**Kick-off: motion planning demo cell with three robot arms**

Training centres and the showrooms of automation dealers want to show how planning software keeps several arms from colliding in one shared space. We will build them a cell with three unlike six-axis arms, their tools and their controls. The arms are our own design, because trainees take the drives out and refit them with hand tools. Arm controllers and planning computer are bought.

**The demonstration**
- The arms share one equipment chassis, at most 370 x 300 x 120 mm. Two arms each bring a dummy screwdriver over at least two places on it, while the third carries a camera round it.
- Each arm carries 7 kg. Every joint reaches 220 deg/s.
- Tools fit ISO 9409-1-31.5-4-M5.
- The planner knows the arms as rigid links, so nothing may stray outside these.
- Visitors at the front see the work and two screens (VESA 100).

**The site**
- Indoors and dry, up to 8 hours a day, with an operator present. The site puts up its own visitor barrier.
- At most 3.3 m wide, 2.4 m deep and 2.7 m high, and 1,200 kg.
- The floor may not be drilled.
- Everything comes in through a 0.9 m door, with no single load over 250 kg.
- Supply: 230 V single phase from a 32 A socket; the cell is rated at 5.2 kW.
- Stopping to IEC 60204-1, category 1, with a button at each front corner.

**Numbers**
- Ten cells a year.
- Making cost: 120,000 euro a cell, with tooling written off over the first 30.

**Means**
We have a general machine and fabrication shop and an assembly hall. Within a day's drive are suppliers for moulding, forging, casting, printing, extrusion, sheet work, wood, rubber, coating and circuit boards.

# The design

## What loads the cell

Three cases size it:
- **Stretched arm with 7 kg.** The longest arm has 955 mm from shoulder to flange: 7 × 9.81 × 0.955 = 66 N m, plus its own links.
- **Hard start or stop.** The largest shoulder drive peaks at 433 N m, and its pedestal stands loose on the floor.
- **Power failure.** A 3.4 N m brake behind a 100:1 reducer puts about 3.4 × 100 = 340 N m on the same pedestal, gear friction left out.

Eight hours a day means that holding loads count against continuous ratings.

## Three arms round one chassis

| Question | Choice | Alternative, and why it loses |
|---|---|---|
| Where the arms stand | A front left, C rear left, B right of the work table | In a row behind the table, the outer arms are √(790² + 580²) = 980 mm from the chassis middle; even the longest, 911 to its wrist, would work at full stretch |
| What they stand on | Three separate pedestals | One welded base weighs about 3 × 190 = 570 kg; the limit is 250 |
| What holds them down | Ties to the tables | For the 540 N m that the ties take (below), ballast comes to 540 / (9.81 × 0.2575) = 214 kg in B's pedestal alone, more than the 200 kg in hand |
| Where the leads run | Inside the links | A hose outside is an obstacle that the planner doesn't know |

A and C carry the drivers, B the camera. To the wrist centre A reaches 911 mm, B 905 and C 713. The driver sits 82 mm off the flange axis, which takes C to 795. The chassis middle is 819 from C, so with its driver upright C works on the rear left part only. That is the price of the side table between A and C.

The pedestal decks have M10 threads on a 100 mm grid. C's base has its screws on a 200 mm square and goes straight on. A (160 mm) and B (170 mm) miss the grid and need a plate between. B also stands on a riser, with its base at 790 mm.

A light frame of 40 mm slotted profile carries the screens and stop buttons on its front posts, clear of the view.

## Keeping loose pedestals on the floor

B's pedestal alone would lift at an estimated 200 N m at the shoulder, less than either dynamic case. Steel plates therefore tie A and C to the side table, B to the work table, and the two tables to each other. This makes one block of about 800 kg. The ties work by friction, estimated at 0.75 kN a screw, and pass about 800 N m. The drive's peak asks about 540 of them.

## Eighteen joints from six drives

Cost decides this: one set of drives serves all three arms, and all three share one wrist. Joints 1, 2, 4 and 6 have frameless motors behind strain wave reducers. Joints 3 and 5 have servomotors beside the joint, with a toothed belt. On the axis, joint 3's motor (116 mm long) would fill the 104 mm barrel that the leads pass through.

| Joint | 7 kg asks, N m | Continuous / peak, N m |
|---|---|---|
| A2 | 65, and about 64 for the links | 136 / 204 |
| B2 | 66 + links | 208 / 433 |
| C2 | 54 + links | 166 / 395 |
| 3, weakest on A | 34 + links | 61 / 96 |
| 4 | load up to 0.29 m off axis | 20 / 44 |
| 5 | 5.5 at the flange face | 19 / 29 |
| 6 | load up to 0.13 m off axis | 9 / 23 |

Joint 1 turns about a vertical axis and carries no weight in torque; it has 109 N m or more.

The largest reducer takes 4,800 rpm, so 220 deg/s allows at most 4,800 × 6 / 220 = 131:1. We use 80 and 100:1 on the first three joints. The slowest joint, B2, then runs at 250 deg/s.

The crossed roller bearing of joint 1 carries the whole arm. Its tilt is estimated at 549 of 580 N m on B, and 249 of 258 on A; both margins are thin and to be tested. Joint 4 has 84 of 124.

In normal motion the links are lightly stressed. Where the covers open A's upper arm, top and bottom walls alone carry 204 N m / 97 mm = 2.1 kN on about 550 mm², or 4 MPa; there casting sets the wall, not strength. A full-speed hit on joint 1's stop is another matter: on B, 36 kN × 0.123 m = 4.4 kN m bends the links sideways. Their stress in that has to be worked out before release.

## Leads that stay inside

The bundle is under 17 mm thick and passes a 20 mm sleeve in joint 1. Clips hold it on both sides of joints 1 to 4, with a slack loop or coil at each of joints 1 to 5. Plugs and splices lie only where the bundle is at rest.

## Shapes made ten times a year

The links need 16 different castings. At an assumed 25,000 euro a die, die casting adds 16 × 25,000 / 30 = 13,300 euro a cell. Milling from solid starts A's upper arm from a 38 kg block. Sand casting needs only patterns and cores. It asks for 1.5° of draft, bosses under the threads, and milled seats wherever something mates.

The 22 covers differ too, so moulds lose for the same reason.

| Pieces | Material | Process |
|---|---|---|
| Bases, turrets, arms, elbows, forearms, wrists | aluminium A356 | sand cast, milled, painted |
| Arm covers | PA12 | printed from powder, painted |
| Motor housings, hubs | aluminium 6061-T6 | turned, drilled |
| Rotor shafts, tool flanges | steel C45 | turned, then drilled or milled |
| Pedestal decks | mild steel S235 | plasma cut, drilled, reamed |
| Pedestal legs and bands | mild steel S235 | sawn, welded |
| Ties of A, C and the tables, most panels | mild steel S235 | laser cut |
| B's ties | stainless steel 304 | laser cut |
| Pedestal skins | steel DC01 | laser cut, ends rolled |
| Frame, table rails | aluminium 6063-T6 | sawn from extruded profile |
| Chassis | galvanised steel DX51D | laser cut, bent |

Bought: reducers, motors, brakes, encoders, bearings, belts, connectors, controllers, planner, screens, stop stations, gate switch and feet.

## Power and stopping

Three controllers at 1,500 W, the planner at 500, two screens at 25 and a 120 W supply make 5.2 kW, or 22.5 A. Each controller sits in its arm's pedestal behind its own isolator. Stop buttons on both front posts, the side table and the pendant lie in series on one relay. Through a socket on the right post, so do the gate switch and two more buttons on the site's barrier. The relay has the arms brake on their paths and cuts the amplifiers after 1.5 s.

## Putting it up, and taking a drive out

Floor plates come first, then tables, pedestals and cabinet with the ties between them, the mounts, the arms, each built from the base out and lifted on whole, and last the frame. Each frameless drive is built on the bench and screwed into its link as a unit; on joints 3 and 5 reducer and motor go in separately. The dowels that clock the links slide in the reducers, so a link comes off without force on a bearing. On joints 1 to 4 the brake leaves with the drive, so a hand hoist must carry the links beyond before any screw is loosened; the links must have lifting points before release, and the loads on these have yet to be worked out. The connector plate comes 150 mm off the base with its leads on.

## Check against the brief

| Target | Verdict |
|---|---|
| Chassis 370 x 300 x 120 mm | Met: 332 x 260 x 106 |
| Two places for each driver | Met: A reaches 911 mm, with the chassis middle at 663; C reaches 795, with the nearest corner at 624, so only at the rear left |
| Camera round the chassis | Met in reach: farthest corner 852 mm from B, wrist 905; the path between A and C is to be tested |
| 7 kg an arm | Not shown on A2: with the load's centre at the flange it uses about 129 of 136 N m, and the links' share is an estimate. Their weight must be worked out; above 71 N m, A needs a larger shoulder drive |
| 220 deg/s at every joint | Met by the gearing, slowest joint 250; to be tested on A2 with 7 kg at full stretch, which leaves 7 N m continuous |
| Tool flange standard | Met: 40 mm flange, 20 mm recess, four M5 on 31.5 mm |
| Nothing outside the links | Met on the moving links; behind the bases the cables lie in loops, which still need clips and a place in the planner's model |
| Work and two screens in view, VESA 100 | Met: screens 1.5 m up on 100 mm hole squares, 1.8 m between them, and the chassis in that gap at 0.8 m |
| 3.3 x 2.4 x 2.7 m | Met with the arms inside the frame: 2.95 x 2.18 x 2.42. Missed with the arms stretched out: A forward and C back take 0.77 + 2.52 = 3.29 m of depth, A and B sideways just over 3.3 m of width. The joints' ranges must be cut before release, or the buyer must agree to more room |
| 1,200 kg | Met by estimate: about 1,000 |
| No floor anchors | Met; ties to be tested in a power failure |
| 0.9 m door, 250 kg | Met: pedestals about 560 mm deep, about 190 kg; floor plates go in on edge |
| 230 V, 32 A, 5.2 kW | Met for a power factor of 0.71 or more (22.5 A at 1); the controllers' maker must confirm theirs |
| Stop category 1, buttons at both corners | Built in; to be tested once the buttons are on the barrier too |
| Drives out with hand tools | Met for whole drives on joints 5 and 6; missed on 1 to 4, which lack lifting points; on 1, 4 and 6 leads must also be drawn out; parting a frameless motor from its reducer takes 150 °C |
| 8 hours a day | To be tested: heat in the drives, wear of reducers, belts and leads |
| 120,000 euro | Not costed, which must be done before release; shared drives, sand castings and printed covers serve it |

The model doesn't yet have the lifting points, which the links need before release, or the clips for the cables behind the bases. Nor does its parts list have the gate switch, two stop buttons and reset button for the site's barrier, which must be ordered with each cell.

Weak spots:
- Stretched forward, A's driver reaches about 911 + 80 + 164 − 385 = 770 mm beyond the frame. The barrier must stand outside that, and outside the arms' reach at the sides and back; the cell doesn't sense people. A gate switch, two stop buttons and the reset button therefore come in a box with the cell. The site screws them to its barrier and plugs them in on the right post; without that plug the relay stays open and the arms don't run. The gate must be far enough out for the stopping time, which has yet to be measured. Both front buttons are repeated on the barrier because A can reach the one on the left post. The reset button is there too, since on a post someone inside the shut gate could reset the relay beside the arms.
- On A and B the forearm can meet the upper arm near the ends of joint 3 when joint 4 is turned, so controller and planner must be set to block those corners before the first run.
- B's hard stop on joint 1 is an M12 screw, which is renewed after a full-speed hit. That is estimated at 36 kN. An M10 screw shears at 42, which leaves too little in hand; the M12 shears at 61, and the turret's lug that meets it at 60.
- The arms have gaskets and sealed covers, but no claimed protection class.
- The camera is carried but not connected.

design.py (build123d, millimetres) builds the pieces and their assembly, and ends with product, the parts list, where each made piece names the folder of its shop programs. Its other words: bodies: what moves as one, the first standing still; joins: how the copies of a body hold; joints: a tree, each at 0 in the pose drawn; stops: copies that meet at the end of a range; couples: gears, screws, belts and cables; followers: pushed along until they touch; cables: drawn only; order: each copy with the way it comes from, and how far; show: about six seconds of the product at work; yearly: how many are made in a year; spec: the ratings, loads, sizes and flows of such a product; drives: what moves each axis; tools: tool points with their payload. Part 1 of 6:

FILE: design.py
"""Three-arm motion planning cell: a frame, three pedestals, three six-axis arms, their tools and their controls."""

import math
from collections import defaultdict, namedtuple
from functools import cache, partial
from types import SimpleNamespace as Sizes

from build123d import *


X, Y, Z = Vector(1, 0, 0), Vector(0, 1, 0), Vector(0, 0, 1)

# ---------------------------------------------------------------- workshop standards
FINE = {14: 1}  # the fine thread of a socket
PITCH = {2: 0.4, 2.5: 0.45, 3: 0.5, 4: 0.7, 5: 0.8, 6: 1, 8: 1.25, 10: 1.5, 12: 1.75, 16: 2, **FINE}
CLEAR = {2: 2.4, 2.5: 2.9, 3: 3.4, 4: 4.5, 5: 5.5, 6: 6.6, 8: 9, 10: 11, 12: 13}
HEAD = {2: 3.8, 2.5: 4.5, 3: 5.5, 4: 7, 5: 8.5, 6: 10, 8: 13, 10: 16, 12: 18}  # ISO 4762
KEY = {2: 1.5, 2.5: 2, 3: 2.5, 4: 3, 5: 4, 6: 5, 8: 6, 10: 8, 12: 10}
BUTTON = {4: (7.6, 2.2, 2.5), 5: (9.5, 2.75, 3), 6: (10.5, 3.3, 4), 8: (14, 4.4, 5)}  # ISO 7380: head, height, key
WASHERS = {4: (4.3, 9, 0.8), 5: (5.3, 10, 1), 6: (6.4, 12, 1.6)}  # ISO 7089, 300 HV: bore, diameter, thickness
BEARINGS = {"6801": (12, 21, 5), "6805": (25, 37, 7), "6806": (30, 42, 7), "6810": (50, 65, 7)}
DRAFT = 1.5  # degrees, from the middle plane of each link
LEAD_IN = 0.5  # chamfer of seats and spigots
EDGE_BREAK = 0.3  # milled round decks, table tops and fixture; sheets, sawn ends and castings get it by hand before they are coated
SLIP = 0.04  # taken off the diameter of a spigot
SEAT_GRIP = 0.01  # added to a shaft under a bearing, which also lies on a shoulder
RING_PLAY = 0.01  # added to the H7 seat of a bearing's outer ring, which slides in and floats
GAP = 2  # between a fork and the link in it
RECESS = 2  # depth at which a link is centred on a reducer's output ring
PROUD = 3  # of the output ring over the casting, axes 1 and 4
END_FLOAT = 0.3  # beside a floating outer ring, so that only the reducer locates a link or a rotor
CAST_STOCK = 1.5  # on the spot-faced decks
COVER_WALL = 2.5
DECK_HEIGHT, DECK_PLATE = 675, 19.05  # top of the pedestals, and the steel plate that they and the mounts are cut from
FORK_WALL = 6  # round the gap of a fork
GATE = Sizes(half=14, thick=11, proud=1)  # what is left of the gate on the round end of an upper arm
BOSS_WEB = 12  # ties a screw boss to the wall beside it

# ---------------------------------------------------------------- drives, shared by the three arms
# Strain wave units with crossed roller bearing. z = 0 is the output face; nose, flange and body follow toward -z.
# race: the roller track. tilt: the moment that it may carry, N m. The units of axes 1 and 4 carry the rest of the arm alone, so they are of the hollow
# series with the wide track. Axis 1 takes 249 N m on A and 549 on B when axis 2 gives its peak; axis 4 takes 84 when axis 3 does.
Gear = namedtuple("Gear", "size rpm out_d out_pcd out_m out_n bore nose_d nose flange_d flange pcd m n length cup_d race tilt grams")
GEAR_32 = Gear("32", 4800, 88, 68, 6, 8, 22, 120, 9, 142, 15, 132, 5, 12, 50, 81, 111, 580, 3700)
GEAR_25 = Gear("25", 5600, 68, 52, 5, 8, 22, 93, 8, 110, 13, 102, 4, 12, 42, 63, 85, 258, 1800)
GEAR_20 = Gear("20", 6500, 56, 44, 5, 6, 0, 66, 16, 84, 7, 75, 4, 6, 32, 51, 60, 91, 850)
GEAR_17 = Gear("17", 7300, 50, 38, 4, 6, 17, 66, 7, 80, 10, 74, 3, 12, 32, 43, 60, 124, 720)
GEAR_14 = Gear("14", 8500, 42, 30, 4, 4, 12, 50, 7, 68, 13, 60, 3, 6, 28, 35, 46, 41, 420)
GEAR_FLAT = Gear("17 flat", 7300, 43, 26, 3, 6, 0, 49, 12, 62, 5, 56, 3, 6, 20, 42, 47, 64, 330)
# What each size and ratio bears, N m: as a running average, and in starting and stopping. Each arm's ratios keep its inputs under their rpm.
GEAR_LIMITS = {("32", 100): (281, 433), ("32", 80): (217, 395), ("25", 100): (140, 204), ("25", 80): (113, 178), ("20", 100): (64, 107), ("20", 80): (61, 96),
               ("17", 50): (34, 44), ("17 flat", 80): (19, 29), ("14", 50): (9, 23)}
# Frameless motors behind them: stator, housing, shaft, tail bearing, brake and encoder. phases: the lead of four cores from the stator.
Motor = namedtuple("Motor", "gear watts torque stator_d rotor_d stack waist_d pcd m bearing bore brake encoder rear_m phases grams")
MOTORS = {
    "32": Motor(GEAR_32, 1000, 2.6, 76, 48, 30, 84, 98, 4, "6806", 24, 13, 7, 3, 3.8, (720, 230, 400, 70)),
    "25": Motor(GEAR_25, 750, 1.7, 69, 44, 26, 76, 85, 4, "6806", 24, 13, 7, 3, 3.8, (500, 140, 290, 60)),
    "17": Motor(GEAR_17, 200, 0.5, 48, 34, 16, 53, 59, 3, "6805", 19, 10, 7, 2.5, 3, (130, 38, 110, 30)),
    "14": Motor(GEAR_14, 100, 0.25, 33, 21, 18, 38, 44, 2.5, "6801", 6, 9, 7, 2.5, 3, (70, 20, 50, 15)),
}
SPIGOT = 4  # of a motor housing, and the thickness of its flange
WINDING = Sizes(length=3, air=2, ledge=0.75)  # a potted end winding, its clearance to metal all round, and the ledge under the stack
TAIL = Sizes(shoulder=1.5, pilot=1.4, step=1, flats=2.5, encoder=3)  # at the tail bearing; step, flats and encoder are taken off the shaft's diameter
FLATS_PLAY = 0.2  # taken off the width across the flats on which the brake's disc slides
NOSE_PLAY = 0.03  # taken off a rotor shaft's nose, for the retaining compound
ENCODER_SCREW = 3  # thread and length of the set screw in the encoder's hub
GUIDE = Sizes(thick=3.04, play=0.3)  # the plate that bears a cable sleeve's tail
DOWEL_LENGTH, DOWEL_REACH = 10, 3.5  # a dowel is pressed into the driven link and reaches so far into the output ring; it still passes the gap of a fork
# Turret and forearm hang on the screws of one output ring. The seat of their washers is faced from behind, through the link's middle hole: that hole, by reducer.
BACK_FACE = Sizes(hole={"32": 52, "25": 41, "17": 29}, high=5, turret_stock=2)
SHAFT_KEY = Sizes(size=3, length=8, sunk=1.5)  # between rotor shaft and wave generator
ORING_CORD = 1.5
LEAD_HOLE, LEAD_BUSH = 4.8, 4  # in a motor housing, for the phases; the bore of its bush
EFFICIENCY = 0.8  # of a strain wave reducer
PAYLOAD = 7  # kg, each arm
# Socket and plug of a drive's two leads, with crimp contacts in two rows, each in a shroud of its own: large on axes 1 to 3 (12 A peak), small on axes 4 to 6 (5 A).
# The phases lie at one end, and earth and brake pair between them and the encoder's lines. socket, plug: their lengths when mated. way: of each lead from the middle.
LARGE_COUPLING = Sizes(name="Coupling", contacts="2 x 6 ways at 4.2 mm, 600 V, 6 power contacts 13 A and 6 signal contacts", width=27, high=12, socket=23, plug=12, nose=10, way=6.5, grams=8)
SMALL_COUPLING = Sizes(name="Small coupling", contacts="2 x 7 ways at 3 mm, 600 V, 6 power contacts 5 A, an empty pair and 6 signal contacts", width=23, high=9, socket=17, plug=9, nose=7, way=5.5, grams=4)
COUPLING_EAR = 4.5  # from its screw to the socket's back
# Flange servomotors and toothed belts of axes 3 and 5. plate: outline round the motor's axis, +x toward the joint. key: as the servos come, 3 wide on the 8 mm shaft.
BELT_3 = Sizes(name="3", gear=GEAR_20, watts=400, torque=1.27, square=60, length=116, pilot=50, pcd=70, m=5, shaft=14, reach=30, grams=(950, 260, 330, 110),
               pitch=5, teeth=24, width=10, sheet=3.04, plate_m=4, slots=[(42, -20), (42, 20), (-38, -16)], key=Sizes(size=5, length=12, sunk=3), set_screw=(4, 6), coupling=LARGE_COUPLING,
               plate=[(51, -31, 5), (51, 31, 8), (-31, 31, 12), (-47, -8, 8), (-47, -31, 8)])
BELT_5 = Sizes(name="5", gear=GEAR_FLAT, watts=100, torque=0.32, square=40, length=82, pilot=30, pcd=46, m=4, shaft=8, reach=18, grams=(300, 70, 120, 50),
               pitch=3, teeth=24, width=6, sheet=2.28, plate_m=3, slots=[(30, -13), (30, 13), (-29, 0)], key=Sizes(size=3, length=8, sunk=1.8), set_screw=(3, 4), coupling=SMALL_COUPLING,
               plate=[(37, -22, 5), (37, 22, 5), (-22, 22, 6), (-36, 6, 6), (-36, -6, 6), (-22, -22, 6)])
BELT_5_LENGTH = 285  # that of axis 3 stands with each arm
SHAFT_FLAT = 0.5  # deep, under a pulley's second set screw
BELT_TRAVEL = 1.5  # each way in the plate's slots
# Hollow hubs that carry the far side of each fork and let the cables through a nylon liner.
HUB_BIG = Sizes(name="large", gear=GEAR_20, bearing="6810", bore=42, flange=4, n=4)
HUB_SMALL = Sizes(name="small", gear=GEAR_FLAT, bearing="6805", bore=20, flange=3, n=3)
LINER = 1  # its wall
# The hard stop of axis 1 on A and C: a steel dog lies half in a groove of the turret and half in one of the base, where it slides up to a buffer.
# half: its length each way, and land: what is left between the ends of the turret's groove, in degrees; past: beyond the axis's range.
# At full speed and reach (230 J) it ploughs 10 mm into the 60 mm land at 23 kN, and does not shear (90 kN). It is faced from its plate to 1 under its room
DOG = Sizes(groove=12, deep=6, width=11.4, plate=12.7, thick=12, half=10, land=60, past=2, buffer=5.5)
# On B the turret's lug meets the head of a class 12.9 screw, which is sunk a little into the base, 2 degrees beyond the range. At full speed and reach (211 J) the arm, a spring of 10 Hz, puts 36 kN on it;
# the screw shears at 61 kN, and the lug, which hangs from a wider shoulder that passes over the head, at 60. Length
STOP_SCREW = Sizes(m=12, length=25, sunk=2, boss=38, lug_half=8, shoulder_half=20, shoulder=[(88, 210, 0), (124, 210, 0), (123, 216, 0), (88, 246, 0)])
BASE_DOWEL = Sizes(d=8, reach=10, inward=30, outward=5)  # a dowel and a diamond pin under each base, beside its bolts
# The diamond pin's two lands stand across the line to the dowel: it clocks the base, and lets the holes' distance differ by 0.2. play is taken off its head, grip added to its p6 shank
DIAMOND = Sizes(shank=10, head=8, land=1.5, play=0.04, grip=0.02, waist=6, lead_in=1)
# Drive hubs of axis 2: body, flange, bolt circle, screws.
DRIVE_HUBS = {"25": Sizes(d=66, flange_d=84, pcd=75, m=5, n=8, flange=5), "32": Sizes(d=84, flange_d=106, pcd=95, m=6, n=8, flange=6)}
ELBOW_HALF, WRIST_HALF = 52, 34  # half widths
WRIST_TO_FLANGE = 80
FLANGE = Sizes(d=40, thick=8, recess_d=20, recess=6, pcd=31.5, m=5, pin=5, pin_length=16, pin_reach=4)  # ISO 9409-1-31.5-4-M5; one pin goes through it, into output ring and tool
WRIST_OUTLINE = [(-37, -37, 33), (58, -37, 0), (58, 37, 0), (-37, 37, 33)]
PORT = Sizes(width=96, rim=14, sheet=4.76, plugs_x=-23, board=(25, 0), gasket=1, squeezed=0.8)  # window and connector plate at the back of a base
# On base A the sides of the back run out into the round tower, under a ledge; the near one carries the blank rating plate, which is stuck on.
BASE_FLANK = Sizes(start=(-97, 66), end=(-20, 84), top=140, edge=8)  # x and half width
RATING_PLATE = Sizes(x=-68, z=66, width=38, height=25, thick=0.5)
LATCHED_PORT, ROUND_PORT = 100, 126  # the window's height

# ---------------------------------------------------------------- the harness in each arm
# Each drive has a power lead of six loose ETFE cores in a braid: phases and earth of 0.75 mm2 (axes 1, 2), 0.5 (axis 3) or 0.34 (axes 4 to 6), and
# the brake's pair. The encoders hang by spurs on one screened bus of three pairs: 5 V, data and battery.
# The leads lie in a ring, in this order; "spur" is the encoder lead of axis 4. The bond, which earths the turret, lies in their middle. Name: diameter.
HARNESS = {5: 4.5, "bus": 5, 6: 4.5, "network": 6, 4: 4.5, "spur": 4, 3: 5, 2: 6}
# The leads that lie together: from the base to the upper arm, through axis 3, and in the upper arm's last clip and through axis 4. Only B has the network lead.
BUNDLES = {"whole": (5, "bus", 6, "network", 4, 3, 2), "elbow": (5, "bus", 6, "network", 4, "spur"), "wrist": (5, "bus", 6, "network")}
SPUR, BRAKE_LEAD, BOND, EARTH_CORE = HARNESS["spur"], 2, 3, 1.4  # diameters
CLIP = Sizes(band=1, width=8, m=3, tab=5, step=0.5)  # a lined clip that grips the bundle, and the steps in which it is sold
FLOOR_LOOP = Sizes(r=48, clip=-15)  # the slack of axis 1, on the base's floor
SERVICE_LOOP = Sizes(half=38, rise=45, back=11)  # behind the connector plate, so that this comes 150 off the base with all its leads on
COIL = Sizes(r=26, start=-90, lead_in=(6, 16, 13, 10, 6), sixths=9, lead_out=(6, 30), high=33)  # the slack of axis 4, in the forearm; it advances by sixths of a turn
CHEEK_CLIP = Sizes(turret={"A": 64, "B": 46, "C": 46}, arm=112, arm_z=31, coupling=97, coupling_z=10, forearm=58, forearm_z=8)  # clips and couplings on the far cheeks, back from the joint
# The clips inside the links. A driver reaches the first two through the hollow hubs, and the third from under the wrist cover.
SHOULDER_CLIP = (15, -6)  # its screw, on the back of the drive of axis 2: x and z in the upper arm
ELBOW_CLIP = Sizes(along=10, aside=8, post=30, flats=5.5, stud=6, turn=(-44, -50))  # on a post beside axis 3; turn: where the bundle turns up to axis 4, from that axis
FOREARM_CLIP = (-33, 9)  # its screw, on the back of the motor's deck: x and z from the motor of axis 5


# ---------------------------------------------------------------- the links' outer shapes
# A link lies in the x-z plane and is symmetric about it. A row is one section: its two outline points (x, z, x, z), its half
# width in y, and how far its rounded edge reaches across and in y. Outlines are corners (x, z
def along(x, z0, z1, half, across, deep):
    return (x, z0, x, z1, half, across, deep)


def upward(z, x0, x1, half, across, deep):
    return (x0, z, x1, z, half, across, deep)


def box(x0, z0, x1, z1, r=0):
    return [(x0, z0, r), (x1, z0, r), (x1, z1, r), (x0, z1, r)]


# arm_root: the floor of the elbow's fork, which clears the forearm at both ends of axis 3 while axis 4 is at zero. motor_3: how far that motor lies off the link's axis.
# A cover is what lies over its seats: (outline, y, screws); a third number turns a screw boss's web to that angle. "pad" is the raised panel on it,
# "marks" are its recesses: (x, z, x, z, width, y of the floor), and "fills" are solid places inside it, where its edge cuts the wall at a slant.
# Where a seat takes the whole side wall off a link, a web under it closes the section again: (from x, to x on the drive side, on the cable side).
# loops: radius of the harness's slack loops at axes 2, 3 and 5. run_y
ARM_A = Sizes(
    name="A", at=(-452, 385, DECK_HEIGHT + DECK_PLATE), yaw=0, lean=-45, pitch=0, wall=5, base_wall=5, big="25", paint="#e3bf1e", base_paint="#4a4c4d", wrist_paint="#e3bf1e",
    seam=165, shoulder=(50, 330), upper=440, offset=35, fore=420, elbow_seam=88, barrel=68,
    ranges=[(-170, 170), (-100, 145), (-213, 70), (-190, 190), (-125, 125), (-360, 360)], speeds=[370, 310, 410, 550, 545, 1000], ratios=[80, 100, 80, 50, 80, 50],
    tower=[upward(-6, -90, 91, 88, 70, 80), upward(80, -88, 89, 87, 75, 80), upward(171, -86, 85, 85, 82, 83)],
    foot=Sizes(half=95, high=22, top=18, bolts=80), rear=Sizes(x=-106, half=68, outline=[(-112, -7, 0), (-20, -7, 0), (-20, 156, 9), (-112, 149, 0)], port_z=74, port=LATCHED_PORT),
    base_covers=[], loops=(31, 33, 25), run_y=41, arm_web=(83, 233, 210), forearm_web=(95, 280, 368), forearm_marks=[], elbow_marks=[], forearm_plugs=[], hand_port=None,
    stop_r=69, stop_lug=None, hump=[(-200, 200), (-55, 224), (45, 224), (200, 190)],
    turret=[upward(160, -85, 85, 85, 82, 83), upward(180, -84, 83, 87, 76, 76), (-76, 205, 73, 203, 96, 50, 48), (-61, 238, 66, 224, 101, 26, 26),
            (-44, 282, 77, 250, 101, 18, 19), (-26, 318, 94, 282, 101, 16, 18), (-7, 354, 107, 306, 101, 16, 18)],
    turret_lugs=[(box(x - 9, 181, x + 9, 199, 8), 97) for x in (-37, 37)], lug_holes=([(-37, 190), (37, 190)], 8),
    turret_covers=[Sizes(name="shoulder cover", m=4, pad=[(-20, 274, 48, 244, 113, 13, 14), (5, 350, 95, 310, 113, 13, 14)], fills=[(67, 246)], seats=[
        ([(-6, 180, 42), (130, 300, 0), (130, 420, 0), (-130, 420, 0), (-130, 300, 0)], 88, [(21, 374), (98, 351), (-38, 262), (60, 247), (-5, 205, 270)])])],
    arm=[(6, -62, -6, 62, 68, 4, 6), along(55, -50, 68, 68, 8, 10), along(110, -37, 71, 68, 14, 16), along(190, -30, 72, 71, 18, 20), along(245, -31, 72, 92, 18, 22),
         along(290, -33, 71, 94, 16, 18), along(370, -42, 65, 94, 16, 16), (445, -56, 435, 56, 94, 15, 16)],
    arm_root=[(254, -120), (318, 0), (318, 26), (250, 130)], motor_3=12, belt_3=460,
    arm_covers=[Sizes(name="elbow cover", m=4, pad=[along(275, -22, 62, 106, 13, 12), (444, -47, 436, 47, 106, 13, 12)], seats=[
        (box(88, -120, 228, 140), 56, [(116, -25), (106, 60), (200, -20), (198, 62)]),
        (box(206, -120, 520, 140), 78, [(272, -24), (271, 64), (432, -48), (456, 46), (488, -3)])], drive_screw=(220, 21))],
    elbow=[(-66, -53, 22), (40, -53, 40), (94, -12, 0), (94, 86, 0), (-48, 86, 20), (-84, 8, 80)],
    forearm=[along(83, -15, 85, 52, 13, 13), along(172, -15, 84, 54, 13, 13), along(230, -15, 83, 58, 13, 14), along(330, -13, 82, 58, 13, 14), (421, -8, 419, 78, 58, 12, 14)],
    fitting=(281, 86),
    forearm_covers=[Sizes(name="forearm cover", m=3, pad=None, seats=[(box(70, -40, 172, 110), 44, [(97, 75), (164, 75), (97, -6), (164, -6)])]),
                    Sizes(name="wrist cover", m=3, pad=[along(243, 1, 69, 67, 8, 9), along(418, 4, 66, 67, 8, 9)], marks=[(399, z, 399, z, 3, 65.8) for z in (12, 58)], seats=[
                        (box(172, -40, 490, 110), 46, [(181, 75), (181, -6), (296, 76), (296, -7), (416, 72), (416, -2), (457, 35)])])],
)
ARM_B = Sizes(
    name="B", at=(647, 995, 790), yaw=180, lean=0, pitch=4, wall=7.5, base_wall=22, big="32", paint="#f1f0ea", base_paint="#f1f0ea", wrist_paint="#1c1d20",
    seam=198, shoulder=(30, 395), upper=445, offset=20, fore=430, elbow_seam=102, barrel=74,
    ranges=[(-170, 170), (-100, 135), (-226, 63), (-270, 270), (-120, 120), (-360, 360)], speeds=[285, 250, 300, 380, 380, 600], ratios=[100, 100, 100, 50, 80, 50],
    tower=[upward(-6, -90, 90, 90, 80, 84), upward(40, -94, 94, 93, 84, 88), upward(130, -102, 102, 102, 94, 98), upward(204, -108, 108, 108, 104, 106)],
    foot=Sizes(half=102, high=23, top=18, bolts=85), rear=Sizes(x=-160, half=72, outline=[(-166, -7, 0), (-20, -7, 0), (-20, 193, 9), (-125, 193, 60), (-166, 176, 0)], port_z=87, port=ROUND_PORT),
    base_covers=[], loops=(40, 38, 25), run_y=54, arm_web=None, forearm_web=None, forearm_marks=[(152, -42, 39), (268, -34.5, 46)], elbow_marks=[(88, -46.5, 34)], forearm_plugs=[], hand_port=None,
    stop_r=123, stop_lug=[(90, 192, 0), (127, 192, 0), (126, 216, 5), (90, 248, 0)], hump=[(-200, 240), (-70, 260), (52, 260), (200, 228)],
    turret=[upward(192, -109, 109, 109, 105, 107), (-105, 238, 98, 230, 112, 84, 84), (-97, 288, 81, 264, 118, 52, 50), (-82, 345, 85, 315, 122, 38, 32), (-42, 420, 102, 370, 122, 30, 28)],
    turret_lugs=[(box(-34, 216, 18, 242, 12), 116)], lug_holes=([(-21, 229), (5, 229)], 6),
    turret_covers=[Sizes(name="shoulder cover", m=4, pad=None, seats=[
        ([(-140, 400, 0), (-50, 333, 45), (95, 333, 45), (150, 400, 0), (150, 500, 0), (-140, 500, 0)], 97, [(28, 457), (87, 372), (-50, 368)])])],
    arm=[(16, -75, -16, 75, 74, 2, 6), (62, -57, 50, 88, 74, 10, 12), along(130, -40, 93, 74, 24, 22), along(165, -37, 92, 76, 26, 24), along(228, -38, 88, 103, 20, 26),
         along(275, -42, 85, 103, 15, 26), along(370, -56, 76, 103, 15, 26), (453, -68, 437, 68, 103, 15, 26)],
    arm_root=[(232, -120), (232, -55), (320, -10), (320, 15), (236, 96), (236, 140)], motor_3=10, belt_3=500,
    arm_covers=[Sizes(name="elbow cover", m=4, pad=None, seats=[
        ([(190, -130, 0), (540, -130, 0), (540, 140, 0), (322, 140, 0), (218, 10, 150)], 80, [(226, -28), (294, 73), (438, -57), (440, 59)])],
        drive_seats=[(box(150, -130, 208, 140), 58, [(161, -27), (161, 82)]), (box(196, -130, 540, 140), 80, [(250, -30), (294, 73), (438, -57), (440, 59)])])],
    elbow=[(-62, -56, 55), (108, -45, 0), (108, 72, 0), (-62, 66, 58)],
    forearm=[along(97, -46, 72, 52, 15, 15), along(200, -39, 73, 53, 15, 17), along(290, -33, 72, 66, 13, 18), along(330, -31, 71, 67, 12, 18), along(370, -30, 70, 67, 12, 18),
             along(400, -29, 69, 67, 12, 18), along(430, -28, 68, 67, 12, 18)],
    fitting=(297, 75),
    forearm_covers=[Sizes(name="wrist cover", m=3, pad=None, seats=[(box(279, -60, 500, 100), 48, [(293, 64), (293, -25), (459, 47), (459, -7)])])],
)
ARM_C = Sizes(
    name="C", at=(-442, 1560, DECK_HEIGHT), yaw=0, lean=0, pitch=0, wall=9, base_wall=22, big="32", paint="#dcdfe0", base_paint="#dcdfe0", wrist_paint="#dcdfe0",
    seam=223, shoulder=(0, 400), upper=340, offset=50, fore=370, elbow_seam=90, barrel=92,
    ranges=[(-240, 240), (-115, 125), (-90, 66), (-200, 200), (-120, 120), (-360, 360)], speeds=[360, 360, 450, 337, 450, 720], ratios=[80, 80, 80, 50, 80, 50],
    tower=[upward(-6, -104, 106, 89, 24, 24), upward(120, -104, 105, 100, 24, 24), upward(229, -103, 104, 104, 24, 24)],
    foot=Sizes(half=122, high=25, top=20, bolts=100), rear=Sizes(x=-150, half=72, outline=[(-156, -7, 0), (-40, -7, 0), (-40, 188, 9), (-156, 184, 0)], port_z=96, port=ROUND_PORT),
    base_covers=[Sizes(name="base cover", m=4, pad=None, window=box(-52, 72, 52, 162, 12), seats=[(box(-78, 50, 78, 212, 10), 88, [(x, z) for x in (-68, 68) for z in (116, 200)])])],
    loops=(42, 38, 25), run_y=70, arm_web=None, forearm_web=(176, 230, 318), forearm_marks=[], elbow_marks=[], forearm_plugs=[(116, 50, 52.5)], hand_port=Sizes(x=268, z=4, d=40, sheet=3.04, pcd=28),
    stop_r=85, stop_lug=None, hump=[(-200, 198), (-48, 277), (48, 277), (200, 235)],
    turret=[upward(218, -102, 102, 106, 60, 60), upward(250, -100, 100, 124, 40, 40), upward(290, -97, 97, 131, 22, 22), upward(340, -96, 96, 132, 16, 18), upward(400, -96, 96, 132, 14, 16)],
    turret_lugs=[], lug_holes=([], 6),
    turret_covers=[Sizes(name="shoulder cover", m=5, pad=[upward(338, -80, 80, 141, 8, 9), upward(408, -80, 80, 141, 8, 9)],
                         marks=[(-15, 473, 15, 473, 5, 138), (-15, 329, -13, 333, 4, 139.8), (15, 329, 13, 333, 4, 139.8)], seats=[
        ([(-130, 340, 0), (-60, 252, 60), (60, 252, 60), (130, 340, 0), (130, 520, 0), (-130, 520, 0)], 116, [(0, 485), (68, 452), (-68, 452), (64, 306), (-64, 306), (0, 261, 270)])])],
    arm=[along(0, -92, 92, 92, 10, 10), along(60, -70, 91, 92, 14, 14), along(110, -40, 88, 92, 15, 14), along(180, -26, 83, 92, 14, 14), along(240, -42, 78, 92, 14, 14),
         (351, -67, 329, 67, 92, 14, 14)],
    arm_root=[(170, -120), (218, -5), (218, 140)], motor_3=27, belt_3=450,
    arm_covers=[Sizes(name="elbow cover", m=4, pad=[(176, -19, 170, 75, 106, 10, 13), (349, -58, 331, 58, 106, 10, 13)], marks=[(248, 60, 272, 57, 11, 100), (230, -22, 254, -27, 11, 100)], seats=[
        ([(116, -10, 45), (190, -130, 0), (440, -130, 0), (440, 140, 0), (175, 140, 0), (116, 66, 45)], 77, [(339, 58), (315, -52), (230, 70), (210, -24), (129, 52, 150)])])],
    elbow=[(-84, -62, 55), (45, -62, 40), (96, 4, 0), (96, 101, 0), (-84, 101, 52)],
    forearm=[along(85, 0, 100, 52, 22, 20), along(180, 1, 100, 60, 22, 22), along(250, 2, 99, 67, 20, 22), along(310, 3, 98, 67, 17, 20), along(370, 4, 96, 67, 15, 18)],
    fitting=(285, 101),
    forearm_covers=[Sizes(name="wrist cover", m=3, pad=None, marks=[(259, z, 259, z, 7, 58) for z in (15, 86)], seats=[(box(182, -30, 440, 130), 47, [(191, 88), (191, 12), (304, 89), (304, 12), (408, 50)])])],
)
ARMS = {"A": ARM_A, "B": ARM_B, "C": ARM_C}
BOARD = Sizes(width=42, length=92, thick=1.6, corner=2, holes=[(-16, -41), (16, 41)], pegs=[(-4, 17.25), (-16, -29.25)], standoff=8, inlet=(0, 36), outlet=(9, -30))  # encoder back-up board
DRIVER = Sizes(offset=82, plate=9.53, d=36, nose_d=32, above=18, below=111, nose=24, stub=21, bit=29)  # lengths from the flange
CAMERA = Sizes(spacer=28, plate=6.35, offset=(38, 45), width=60, body=32, hood=42)
WRIST_ROOT = 74  # from axis 5 back to the root of its fork

# ---------------------------------------------------------------- the cell
FLOOR_PLATE = Sizes(width=1295, front=-140, back=2040, thick=3.04)
FLOOR = FLOOR_PLATE.thick
PROFILE = Sizes(size=40, slot=8.2, lip=4.3, room=20, floor=12.3, core=6.8)  # 40 x 40 slotted aluminium, 8 mm slots
FRAME = Sizes(width=2480, depth=1920, height=2356, lift=68)
BRACKET = Sizes(leg=48, thick=5, width=38, web=3, hole=30)
PEDESTAL = Sizes(width=790, depth=560, top=DECK_HEIGHT, bottom=122, deck=DECK_PLATE, leg=45, corner=13, band=76.2, band_thick=15.88, shows=58, skin=1.52, side=1.9, grid=100)
PEDESTALS = {"A": (-642, 340), "B": (647, 970), "C": (-642, 1560)}
CONTROLLER = Sizes(size=(430, 320, 125), bolts=[(x, y) for x in (-190, 190) for y in (-40, 40)])
TABLE = Sizes(width=390, depth=600, bottom=112, post=646, top=6.35, panel=8, tuck=12, cross=(38, 626), along=(20, 606))  # rail heights over the post's foot
TABLE_TOP = TABLE.bottom + TABLE.post + TABLE.top
CABINET, WORK_TABLE, SIDE_TABLE = (0, 345), (0, 990), (-642, 970)
ADAPTER = Sizes(at=(-448, 355), width=248, depth=280, thick=DECK_PLATE)
RISER = Sizes(at=(647, 975), width=252, wall=6, corner=12, top=DECK_PLATE, pin=12, pin_length=120, play=0.3)  # pins in two of its corners
MONITORS = {"Left": Sizes(side=-1, z=1524, width=548, height=326, rim=7, chin=15, keys=1), "Right": Sizes(side=1, z=1535, width=576, height=336, rim=15, chin=22, keys=5)}
MOUNT = Sizes(offset=24, thick=4.76, vesa=100, bolts=170)  # VESA 100
STOP_BOXES = {"Left": Sizes(side=-1, top=1308, height=75), "Right": Sizes(side=1, top=1312, height=115)}
STOP_BOX = Sizes(width=44, depth=50, button=36, socket=79)
WORKPIECE = Sizes(front=740, width=332, depth=260, height=106, sheet=0.91, bend=1)
FIXTURE = Sizes(front=700, width=396, depth=340, thick=6.35, pin=5, pin_length=16)
CLAMP = Sizes(half=12.5, deep=40, web=3.5, squeeze=0.3)  # the strain relief that closes the notch in the cabinet's back
HOLDER = Sizes(reach=108, width=180, height=88, flange=26, sheet=2.28, bend=16, hole=28, rows=18)
PLANNER = Sizes(size=(300, 330, 127), front=86, feet=29, fans=(-36, 24, 84), fan_z=59)
SILL = Sizes(width=212, front=-17, back=47, thick=1.52, bolts=[(-100, 0), (100, 0)])  # the strip on the rail under it
FOOT_PLATE = Sizes(width=100, depth=105, thick=6.35, inward=22.5, under={"A": (-1, -15), "B": (1, -4)})  # under the outer front foot: its side, and the plate's shift
SHELF = Sizes(width=336, depth=510, thick=4.76, bolts=[(x, y) for x in (-162, 162) for y in (-200, 200)])
RAIL = Sizes(y=165, length=310, bolts=[(-146, 0), (146, 0)])  # 35 mm mounting rail
# On the rail: name, article, width, height over the rail, finish, grams
DEVICES = [("Main breaker", "two-pole circuit breaker with residual current trip and earth terminals, 230 V 32 A", 54, 70, "white plastic", 330),
           ("Branch breakers", "four two-pole circuit breakers on a busbar, 230 V, 3 x 10 A and 6 A", 72, 70, "white plastic", 480),
           ("Power supply", "rail power supply with current limit, 230 V to 24 V 5 A 120 W", 32, 115, "aluminium", 440),
           ("Safety relay", "two-channel safety relay with manual reset, 24 V 3 W, 3 x 2 contacts that open 1.5 s after its stop outputs", 45, 110, "yellow plastic", 350),
           ("Logic controller", "programmable logic controller, 24 V 10 W", 45, 100, "dark grey plastic", 300),
           ("Network switch", "8-port network switch with power over Ethernet, 24 V 30 W", 36, 100, "dark grey paint", 400)]
# Terminals, from a device's middle. Each branch breaker has its own: 10 A for each arm, 6 A for planner, monitors and power supply
TERMINALS, BRANCHES = (-12, 0, 12), {"A": -27, "C": -9, "B": 9, "controls": 27}
MAINS_LINK, CORD_EARTH = 5, 3  # diameters of a 6 mm2 core, and of a supply cord's earth core
# What leaves the cabinet, from left to right: name, device, terminal, diameter. The clamp's screws stand between them
CLAMP_SCREW = ("screw", None, 0, 8)
LEADS = [CLAMP_SCREW, ("frame earth", "Main breaker", -12, 4), ("floor earth 1", "Main breaker", -12, 4), ("mains", "Main breaker", 0, 12), ("floor earth 2", "Main breaker", 12, 4),
         ("Left monitor", "Branch breakers", BRANCHES["controls"], 6), ("A power", "Branch breakers", BRANCHES["A"], 9), ("C power", "Branch breakers", BRANCHES["C"], 9), CLAMP_SCREW,
         ("B power", "Branch breakers", BRANCHES["B"], 9), ("Right monitor", "Branch breakers", BRANCHES["controls"], 6),
         ("Left video", None, 0, 6), ("Left stop", "Safety relay", -12, 8), ("side stop", "Safety relay", -12, 6), ("A stop", "Safety relay", -12, 6),
         ("C stop", "Safety relay", 0, 6), ("B stop", "Safety relay", 12, 6), CLAMP_SCREW, ("pendant stop", "Safety relay", 0, 6), ("Right stop", "Safety relay", 12, 8), ("relay box", "Logic controller", 0, 6), ("Right video", None, 0, 6),
         ("A network", "Network switch", -12, 6), ("C network", "Network switch", -12, 6), ("camera", "Network switch", 0, 6), ("B network", "Network switch", 12, 6), CLAMP_SCREW]


# ================================================================ sketches and bodies that many pieces use
def circle_of(pcd, n, start=0.0):
    return [(pcd / 2 * math.cos(math.radians(start + 360 * k / n)), pcd / 2 * math.sin(math.radians(start + 360 * k / n))) for k in range(n)]


def rounded(corners):
    """The face in the x-y plane inside corners (x, y, radius)."""
    points, ends = [Vector(c[0], c[1]) for c in corners], []
    for k, p in enumerate(points):
        u, v = (points[k - 1] - p).normalized(), (points[(k + 1) % len(points)] - p).normalized()
        r, half = corners[k][2] if len(corners[k]) > 2 else 0, math.radians(u.get_angle(v)) / 2
        ends.append((p + u * (r / math.tan(half)), p + (u + v).normalized() * (r / math.sin(half) - r), p + v * (r / math.tan(half))) if r else (p, None, p))
    edges = []
    for (a, middle, b), after in zip(ends, ends[1:] + ends[:1]):
        edges += [Edge.make_three_point_arc(a, middle, b)] if middle is not None else []
        edges += [Edge.make_line(b, after[0])] if (b - after[0]).length > 1e-6 else []
    face = Face(Wire(edges))
    return face if face.normal_at().Z > 0 else -face


def inset(corners, by):
    """The same outline moved inward."""
    points, out = [Vector(c[0], c[1]) for c in corners], []
    turn = math.copysign(1, sum(a.cross(b).Z for a, b in zip(points, points[1:] + points[:1])))
    for k, p in enumerate(points):
        m, n = (Z.cross(e.normalized()) * turn for e in (p - points[k - 1], points[(k + 1) % len(points)] - p))
        q, r = p + (m + n) * (by / (1 + m.dot(n))), corners[k][2] if len(corners[k]) > 2 else 0
        out.append((q.X, q.Y, max(r - by, 3) if r else 0))
    return out


def prism(corners, y0, y1, edge=0):
    """An outline in the x-z plane, drawn out from y0 to y1."""
    solid = Solid.extrude(Pos(0, y0, 0) * (Plane.XZ * rounded(corners)), (0, y1 - y0, 0))
    return solid.fillet(edge, [e for k in (0, -1) for e in solid.faces().sort_by(Axis.Y)[k].edges()]) if edge else solid


def pad(corners, half, edge=0):
    """An outline in the x-z plane, drawn out to both sides with draft and a rounded edge."""
    side = Solid.extrude_taper(Plane.XZ * rounded(corners), (0, -half, 0), DRAFT)
    side = side.fillet(edge, side.faces().sort_by(Axis.Y)[0].edges()) if edge else side
    return side.fuse(side.mirror(Plane.XZ)).solid()


def rod(d, start, end):
    start, end = Vector(start), Vector(end)
    return Solid.make_cylinder(d / 2, (end - start).length, Plane(start, z_dir=end - start))


def slab(way, level, depth=600):
    """All that lies beyond level, in the direction way."""
    return Plane(way * level, z_dir=way).location * Solid.make_box(1400, 1400, depth, Plane((-700, -700, 0)))


def spun(profile):
    """The solid of a profile of (diameter, z), turned about z."""
    return Solid.revolve(Face(Wire.make_polygon([(d / 2, 0, z) for d, z in profile])), 360, Axis.Z)


def flank(row, end):
    """Half the outline of a section, at its first (-1) or second (1) point, from crown to crown: corner, two drafted flanks, corner."""
    ax, az, bx, bz, half, across, deep = row
    middle, out = Vector(ax + bx, 0, az + bz) / 2, Vector(bx - ax, 0, bz - az) * (end / 2)
    lean, way = math.tan(math.radians(DRAFT)), out.normalized()
    across, deep, edges = min(across, out.length - lean * half - 1), min(deep, half - 1), []
    for y in (Y, -Y):
        corner = middle + out - way * (lean * half) + y * half
        low, crown = corner + way * (lean * deep) - y * deep, corner - way * across
        poles = [crown, crown + (corner - crown) * 0.55, low + (corner - low) * 0.55, low]
        edges += [Edge.make_bezier(*poles), Edge.make_line(low, middle + out)] if y is Y else [Edge.make_line(middle + out, low), Edge.make_bezier(*poles[::-1])]
    return edges


def section(row):
    a, b = flank(row, -1), flank(row, 1)
    return Wire([*a, Edge.make_line(a[-1] @ 1, b[-1] @ 1), *b[::-1], Edge.make_line(b[0] @ 0, a[0] @ 0)])


def even(rows):
    """Rows at even steps, on curves that pass through the given ones and never overshoot them."""
    steps = [math.dist((a[0] + a[2], a[1] + a[3]), (b[0] + b[2], b[1] + b[3])) / 2 for a, b in zip(rows, rows[1:])]
    rates = [[(v - u) / h for u, v in zip(a, b)] for a, b, h in zip(rows, rows[1:], steps)]
    slopes = [rates[0], *([2 * p * q / (p + q) if p * q > 0 else 0 for p, q in zip(a, b)] for a, b in zip(rates, rates[1:])), [*rates[-1][:4], 0, 0, 0]]
    out, count = [], 2 if len(rows) == 2 else 2 * len(rows)
    for i in range(count):
        s, k = i * sum(steps) / (count - 1), 0
        while k < len(steps) - 1 and s > steps[k]:
            s, k = s - steps[k], k + 1
        t, h = s / steps[k], steps[k]
        out.append([(1 + 2 * t) * (1 - t) ** 2 * a + t * (1 - t) ** 2 * h * p + t * t * (3 - 2 * t) * b + t * t * (t - 1) * h * q for a, b, p, q in zip(rows[k], rows[k + 1], slopes[k], slopes[k + 1])])
    return out


def flow(rows, wall=0.0, barrels=()):
    """The smooth body through rows, or the room inside its wall; barrels names the end rows (0, -1) that are swung round their middle."""
    rows, inner = even(rows), []
    for k, r in enumerate(rows):
        before, after = rows[max(k - 1, 0)], rows[min(k + 1, len(rows) - 1)]
        u = Vector(r[2] - r[0], r[3] - r[1]).normalized()
        runs = [Vector(after[i] - before[i], after[i + 1] - before[i + 1]) for i in (0, 2)]
        steep = [1, 1, 1] if k in (0, len(rows) - 1) else [*(1 / abs(u.cross(v.normalized()).Z) for v in runs), math.hypot(1, 2 * (after[4] - before[4]) / (runs[0] + runs[1]).length)]
        a, b = Vector(r[0], r[1]) + u * (wall * steep[0]), Vector(r[2], r[3]) - u * (wall * steep[1])
        inner.append((a.X, a.Y, b.X, b.Y, r[4] - wall * steep[2], max(r[5] - wall, 3), max(r[6] - wall, 3)))
    body = Solid.make_loft([section(r) for r in inner])
    for end in barrels:
        row, near = inner[end], inner[1 if end == 0 else -2]
        middle, edges = Vector(row[0] + row[2], 0, row[1] + row[3]) / 2, flank(row, 1)
        top, bottom = middle + Y * row[4], middle - Y * row[4]
        half = Face(Wire([Edge.make_line(top, edges[0] @ 0), *edges, Edge.make_line(edges[-1] @ 1, bottom), Edge.make_line(bottom, top)]))
        away = Y.cross(Vector(row[2], 0, row[3]) - middle).dot(middle - Vector(near[0] + near[2], 0, near[1] + near[3]) / 2)
        body = body.fuse(Solid.revolve(half, 180, Axis(middle, Y * math.copysign(1, away)))).solid()
    return body


# ================================================================ machined features
# way points out of the work toward the tool, at is the middle of the mouth. face: all beyond at. seat, cover: the outline d, down to at.
# bore: a cored round pocket. spot: a spot face. fit: an H7 seat with lead-in. tap: blind thread. thread: tapped through. sink: for a countersunk screw. groove: (radius, width, degrees left).
# keyway: (width, length), along z, or along x on a face that looks along z. flat: on a shaft, its length along z. back: a spot face on the far side of a wall, (its diameter, the hole's).
Cut = namedtuple("Cut", "kind way at d depth", defaults=(0, 0))


def holes(kind, plane, spots, d, depth, z=0.0):
    return [Cut(kind, plane.z_dir, plane.from_local_coords((x, y, z)), d, depth) for x, y in spots]


def hole(kind, plane, d, depth, z=0.0):
    return holes(kind, plane, [(0, 0)], d, depth, z)


def turned_over(plane):
    return Plane(plane.origin, plane.x_dir, -plane.z_dir)


def tap_depth(cut):
    return cut.depth + 2 * PITCH[cut.d] * (cut.kind == "thread")


def tap_drill_depth(cut):
    return tap_depth(cut) + 2 * PITCH[cut.d]


def removed(cut):
    """The room that a feature leaves."""
    kind, way, at, d, depth = cut
    if kind == "face":
        return slab(way, at.dot(way))
    if kind in ("seat", "cover"):
        return prism(d, at.Y, at.Y + 90 * way.Y)
    place = Plane(at, x_dir=Y if abs(way.X) > 0.5 else X, z_dir=way).location
    if kind == "groove":
        with BuildSketch() as groove:
            SlotArc(Edge.make_circle(d[0], start_angle=d[2] / 2, end_angle=360 - d[2] / 2), d[1])
        return place * Solid.extrude(groove.face(), (0, 0, -depth))
    if kind == "keyway":
        return place * Rot(0, 0, 90 * abs(way.Z)) * Solid.extrude(rounded(box(-d[0] / 2, -d[1] / 2, d[0] / 2, d[1] / 2, d[0] / 2)), (0, 0, -depth))
    if kind == "flat":
        return place * Solid.extrude(rounded(box(-20, -d / 2, 20, d / 2)), (0, 0, 5))
    if kind == "back":
        return rod(d[0], at - way * depth, at)
    if kind == "fit":
        return place * spun([(0, 1), (d + 2 * LEAD_IN + 2, 1), (d, -LEAD_IN), (d, -depth), (0, -depth)])
    if kind in ("tap", "thread"):
        return place * spun([(0, 0), (d, 0), (d, -tap_depth(cut)), (d - PITCH[d], -tap_depth(cut)), (d - PITCH[d], -tap_drill_depth(cut)), (0, -tap_drill_depth(cut))])
    if kind == "sink":
        return place * spun([(0, 0), (2.24 * d, 0), (CLEAR[d], (CLEAR[d] - 2.24 * d) / 2), (CLEAR[d], -depth), (0, -depth)])
    return rod(d, at - way * depth, at)


def machined(cuts):
    return [removed(cut) for cut in cuts]


# ================================================================ where the joints lie in each link
def output_bolts(g):
    """The screws of an output ring. Its dowel stands between two of them, or in the tool flange in place of the first."""
    return circle_of(g.out_pcd, g.out_n)[1:] if g is GEAR_14 else circle_of(g.out_pcd, g.out_n, 180 / g.out_n)


def flange_bolts(g):
    return circle_of(g.pcd, g.n, 0 if g.n == 6 else 180 / g.n)


def dowel(g):
    """Place and diameter of an output ring's dowel."""
    return ([(FLANGE.pcd / 2, 0)], FLANGE.pin) if g is GEAR_14 else ([(g.out_pcd / 2, 0)], max(g.out_m - 1, 3))


def dowel_depth(g):
    return 8 if g is GEAR_14 else 6


def thread_depth(m):
    return 2 * m


def across(x, z, y):
    """The plane at y whose normal points to the near, driven side (-y)."""
    return Plane((x, y, z), X, -Y)


@cache
def faces_of(name):
    """The output face of each reducer, in the link that carries it; the normal points at the joint's other link."""
    arm = ARMS[name]
    return [Plane((0, 0, arm.seam + PROUD), X, Z), across(0, 0, -arm.barrel - 1), turned_over(across(arm.upper, 0, RECESS - ELBOW_HALF)),
            Plane((arm.elbow_seam + PROUD, 0, arm.offset), Z, X), turned_over(across(arm.fore, arm.offset, RECESS - WRIST_HALF)), Plane((WRIST_TO_FLANGE - FLANGE.thick, 0, 0), Z, X)]


def drive_seat(g, face, sunk=True):
    """Counterbore, pilot and threads for a drive that goes in from the output side."""
    seat = -g.nose - g.flange
    return [*(hole("bore", face, g.flange_d + 1, 2 - seat, 2) if sunk else []), *hole("fit", face, g.nose_d, deck_under(g) + 1, seat), *holes("thread", face, flange_bolts(g), g.m, deck_under(g) + 1, seat)]


def deck_under(g):
    return thread_depth(g.m) + 1


def drive_boss(g, face):
    return face.location * rod(g.flange_d + 8, (0, 0, 0), (0, 0, -g.nose - g.flange - deck_under(g)))


def output_wall(g):
    return 2 * g.out_m


def output_seat(g, face):
    """Recess, bolt holes, dowel hole and cable hole of the link that an output ring carries."""
    back, (spot, d) = turned_over(face), dowel(g)
    return [*hole("fit", back, g.out_d, RECESS, RECESS), *holes("drill", back, output_bolts(g), CLEAR[g.out_m], output_wall(g) + 2), *holes("ream", back, spot, d, output_wall(g) + 2),
            *(washer_seat(g, back) if g.bore else [])]


def washer_seat(g, back):
    """The middle hole, and the face under the washers, which is cut in one set-up with the face on the ring."""
    bore = BACK_FACE.hole[g.size]
    return hole("bore", back, bore, output_wall(g) + 2) + hole("back", back, (g.out_pcd + WASHERS[g.out_m][1] + 1, bore), BACK_FACE.high, -output_wall(g))


def cheek(side, d, flange_d, spots, m, gap, deck, kind="fit"):
    """Spot face, bore and threads in a cheek; side is the plane through the middle of the fork."""
    return [*hole("spot", side, flange_d + 1, 45, deck + 45), *hole(kind, side, d, deck - gap + 1, deck), *holes("thread", side, spots, m, deck - gap + 1, deck)]


def hub_bolts(hub):
    return circle_of(hub.gear.pcd, hub.n, 45 if hub.n == 4 else 0)


def hub_seat(hub, side, gap, deck, opposite=None):
    """Bored in line with the opposite cheek. Where that has another size, the hub has play, and its bearing centres it before it is screwed down."""
    play = 0 if opposite in (None, hub.gear.nose_d) else 0.4
    return cheek(side, hub.gear.nose_d + play, hub.gear.flange_d, hub_bolts(hub), hub.gear.m, gap, deck, "bore" if play else "fit")

def bearing_seat(hub, side, half):
    """The far side of a barrel: the bearing's seat and its shoulder."""
    _, outer, width = BEARINGS[hub.bearing]
    return [*hole("fit", side, outer + RING_PLAY, width, half), *hole("bore", side, outer - 3, 6, half - width)]


def barrel_bosses(belt, hub, half):
    g, (_, outer, width) = belt.gear, BEARINGS[hub.bearing]
    return [rod(outer + 10, -Y * half, Y * (RECESS + output_wall(g) + CAST_STOCK - half)), rod(outer + 12, Y * half, Y * (half - width - 4))]


def barrel_cuts(belt, hub, half):
    """A link that swings in a belt-driven fork."""
    g, far = belt.gear, turned_over(across(0, 0, 0))
    heads = hole("spot", far, BEARINGS[hub.bearing][1] - 4.5, 3, RECESS + output_wall(g) + 3 - half)
    return [*output_seat(g, turned_over(across(0, 0, RECESS - half))), *bearing_seat(hub, far, half), *heads]


def deck_of(belt, half):
    return half - RECESS + belt.gear.nose


def belt_length(arm, belt):
    return arm.belt_3 if belt is BELT_3 else BELT_5_LENGTH


def belt_centres(belt, length):
    return (length - belt.pitch * belt.teeth) / 2


@cache
def motor_place(name, joint):
    """The front face of the motor of axis 3 or 5, in the link that carries it; x points at the joint."""
    arm = ARMS[name]
    belt, half, x, z, rise = (BELT_3, ELBOW_HALF, arm.upper, 0, arm.motor_3) if joint == 3 else (BELT_5, WRIST_HALF, arm.fore, arm.offset, 0)
    return across(x - math.sqrt(belt_centres(belt, belt_length(arm, belt))**2 - rise**2), z + rise, -deck_of(belt, half))


def shifted(corners, place):
    return [(x + place.origin.X, z + place.origin.Z, r) for x, z, r in corners]


def motor_window(belt, motor):
    """The way in for a motor, with room for it to slide and tension its belt."""
    w = belt.square / 2 + 1.5
    return prism(shifted(box(-w - BELT_TRAVEL, -w, w + BELT_TRAVEL, w, 5), motor), -150, 0)


def belt_fork(belt, hub, half, x, z, motor):
    """The motor's deck with its window, and the features of both cheeks."""
    g, deck, side = belt.gear, deck_of(belt, half), across(x, z, 0)
    shelf = prism(shifted(box(min(c[0] for c in belt.plate) - 2, -100, 80, 100), motor), -deck - CAST_STOCK, 2 * belt.plate_m - deck)
    cuts = [*cheek(side, g.nose_d, g.flange_d, flange_bolts(g), g.m, half + GAP, deck), *hub_seat(hub, turned_over(side), half + GAP, deck),
            Cut("seat", -Y, -Y * deck, shifted(inset(belt.plate, -BELT_TRAVEL), motor)), *holes("thread", motor, belt.slots, belt.plate_m, deck - half - 1)]
    return shelf.cut(motor_window(belt, motor)), cuts


def cover_flange(m):
    return m - 1


def seats_of(cover, way):
    if way == -Y and hasattr(cover, "drive_screw"):
        (outline, level, screws), *others = cover.seats
        return [(outline, level, [*screws, cover.drive_screw]), *others]
    return getattr(cover, "drive_seats", cover.seats) if way == -Y else cover.seats


def side_webs(reach, covers, wall, window=None, lap=6):
    """A wall just under the low seats of each side, which are milled on it."""
    seats, webs = [seat for cover in covers for seat in cover.seats], []
    for way, end in zip((-1, 1), reach[1:] if reach else ()):
        for outline, level, _ in seats:
            if level < min(seat[1] for seat in seats) + wall:
                web = prism(box(max(reach[0], outline[0][0] - lap), -150, min(end, outline[1][0] + lap), 150), way * (level - wall), way * (level + 12))
                webs.append(web.cut(prism(window, 0, 150)) if window else web)
    return webs


def cover_seats(covers):
    """Screw bosses and features under the covers, on both sides."""
    bosses, cuts = [], []
    for way in (-Y, Y):
        for cover in covers:
            for outline, level, screws in seats_of(cover, way):
                cuts += [Cut("cover", way, way * level, outline), *(Cut("tap", way, way * level + Vector(x, 0, z), cover.m, thread_depth(cover.m) + 1) for x, z, *_ in screws)]
                for x, z, *toward in screws:
                    with BuildSketch(Plane((x, way.Y * (level - 4 * cover.m - 2), z), X, -Y)) as boss:
                        if toward:
                            SlotCenterPoint(circle_of(BOSS_WEB, 1, toward[0])[0], (0, 0), 3 * cover.m)
                        else:
                            Circle(1.5 * cover.m)
                    bosses.append(Solid.extrude(boss.sketch.face(), way * 60))
    return bosses, cuts


def fork_gap(outline, half):
    return pad(outline, half, 3)


def fork(outline, half, deck):
    """The gap between the cheeks, and the metal round it."""
    return (outline, half), prism(inset(outline, -FORK_WALL), -deck - CAST_STOCK, deck + CAST_STOCK)


# ================================================================ castings
# skin: the outer bodies, with stock on the ends. room: the bodies inside the wall. lands: metal that stands in the room.
# gap: between the cheeks. ports: cored openings. cuts: machined features.
Casting = namedtuple("Casting", "skin room lands gap ports cuts")


def port_bolts(height):
    return [(x * (PORT.width + PORT.rim) / 2, y * (height + PORT.rim) / 2) for x in (-1, 1) for y in (-1, 1)]


def port_face(arm):
    return Plane((arm.rear.x, 0, arm.rear.port_z), -Y, -X)


def base_flank():
    (x0, y0), (x1, y1) = BASE_FLANK.start, BASE_FLANK.end
    wedge = Solid.extrude(Pos(0, 0, BASE_FLANK.top) * rounded([(x0, -y0), (x1, -y1), (x1, y1), (x0, y0)]), (0, 0, 3 - BASE_FLANK.top))
    return wedge.fillet(BASE_FLANK.edge, wedge.edges().group_by(Axis.Z)[-1].filter_by(Axis.Y, reverse=True))


def rating_plate_face():
    start, end = (Vector(x, -half, RATING_PLATE.z) for x, half in (BASE_FLANK.start, BASE_FLANK.end))
    return Plane(start + (end - start) * ((RATING_PLATE.x - start.X) / (end.X - start.X)), end - start, (end - start).cross(Z))


def foot_bolts(arm):
    return [(x * arm.foot.bolts, y * arm.foot.bolts) for x in (-1, 1) for y in (-1, 1)]


def base_dowels(arm):
    return [(s * (arm.foot.bolts - BASE_DOWEL.inward), s * (arm.foot.bolts + BASE_DOWEL.outward)) for s in (-1, 1)]


def dog_slide(arm):
    """How far the turret pushes the dog each way, in degrees."""
    return arm.ranges[0][1] + DOG.past - (180 - DOG.land / 2 - DOG.half)


def buffer_angle(arm):
    """From the back of the base."""
    return dog_slide(arm) + DOG.half + 2 * math.degrees(math.asin((DOG.width + DOG.groove) / 4 / arm.stop_r))


@cache
def lay_of(name, bundle):
    """Where each lead lies in a bundle, each touching its neighbours and the clip, and the size of the clip that squeezes them."""
    leads = [n for n in BUNDLES[bundle] if n != "network" or name == "B"]
    radii = [HARNESS[n] / 2 for n in leads]
    turns = lambda r: [2 * math.degrees(math.asin(math.sqrt(a * b / (r - a) / (r - b)))) for a, b in zip(radii, radii[1:] + radii[:1])]
    r = next(r for k in range(1000) for r in [2 * max(radii) + k / 100] if sum(turns(r)) <= 360)
    spots = {n: Vector(*circle_of(2 * (r - radii[k]), 1, sum(turns(r)[:k]))[0]) for k, n in enumerate(leads)}
    return {**spots, "bond": Vector(), 1: -X * (r + HARNESS[2] / 2)}, 2 * r // CLIP.step * CLIP.step


def clip_d(arm, bundle):
    return lay_of(arm.name, bundle)[1]


def clip_reach(d):
    """From a clip's screw to the middle of its loop."""
    return d / 2 + CLIP.tab


def clip_middle(d):
    """The height of the middle of its loop."""
    return d / 2 + CLIP.band + 0.2


def floor_clip(arm):
    """Where the screw of each clip or coupling stands; this one within reach of a driver through the reducer's seat."""
    return Vector(FLOOR_LOOP.clip, FLOOR_LOOP.r - clip_reach(clip_d(arm, "whole")), arm.base_wall + 1)


def turret_clip(arm):
    return Vector(arm.shoulder[0] - arm.loops[0] + clip_reach(clip_d(arm, "whole")), arm.barrel + GAP + SHOULDER_CHEEK + CAST_STOCK, arm.shoulder[1] - CHEEK_CLIP.turret[arm.name])


def turret_earth(arm):
    return Vector(arm.shoulder[0] + EARTH.turret[0], turret_clip(arm).Y, arm.shoulder[1] + EARTH.turret[1])


def base_earth(arm):
    """On the port's face, under the connector plate."""
    return EARTH.base, -arm.rear.port / 2 - PORT.rim - 5


def arm_clips(arm):
    """That of the bundle, and the coupling of axis 4."""
    c, deck = CHEEK_CLIP, deck_of(BELT_3, ELBOW_HALF) + CAST_STOCK
    return [Vector(arm.upper - c.arm, deck, c.arm_z + clip_reach(clip_d(arm, "wrist"))), Vector(arm.upper - c.coupling, deck, c.coupling_z)]


def elbow_post(arm):
    """Its foot, on the spot face between the screws of axis 3; x points at the bundle, which runs along y."""
    heading = Vector(ELBOW_CLIP.turn[0], 0, arm.offset + ELBOW_CLIP.turn[1]).normalized()
    aside = Y.cross(heading)
    return Plane(heading * ELBOW_CLIP.along + aside * ELBOW_CLIP.aside + Y * (RECESS + output_wall(GEAR_20) - ELBOW_HALF), -aside, Y)


def forearm_clips(arm):
    """That of the bundle, and the coupling of axis 6, which lies on the milled web where there is one."""
    deck = arm.forearm_covers[-1].seats[0][1] if arm.forearm_web else deck_of(BELT_5, WRIST_HALF) + CAST_STOCK
    return [motor_place(arm.name, 5).origin + Vector(FOREARM_CLIP[0], 2 * BELT_5.plate_m, FOREARM_CLIP[1]),
            Vector(arm.fore - CHEEK_CLIP.forearm, deck, arm.offset + CHEEK_CLIP.forearm_z)]


def clip_threads(*spots):
    return [Cut("tap", Y, at, CLIP.m, thread_depth(CLIP.m)) for at in spots]
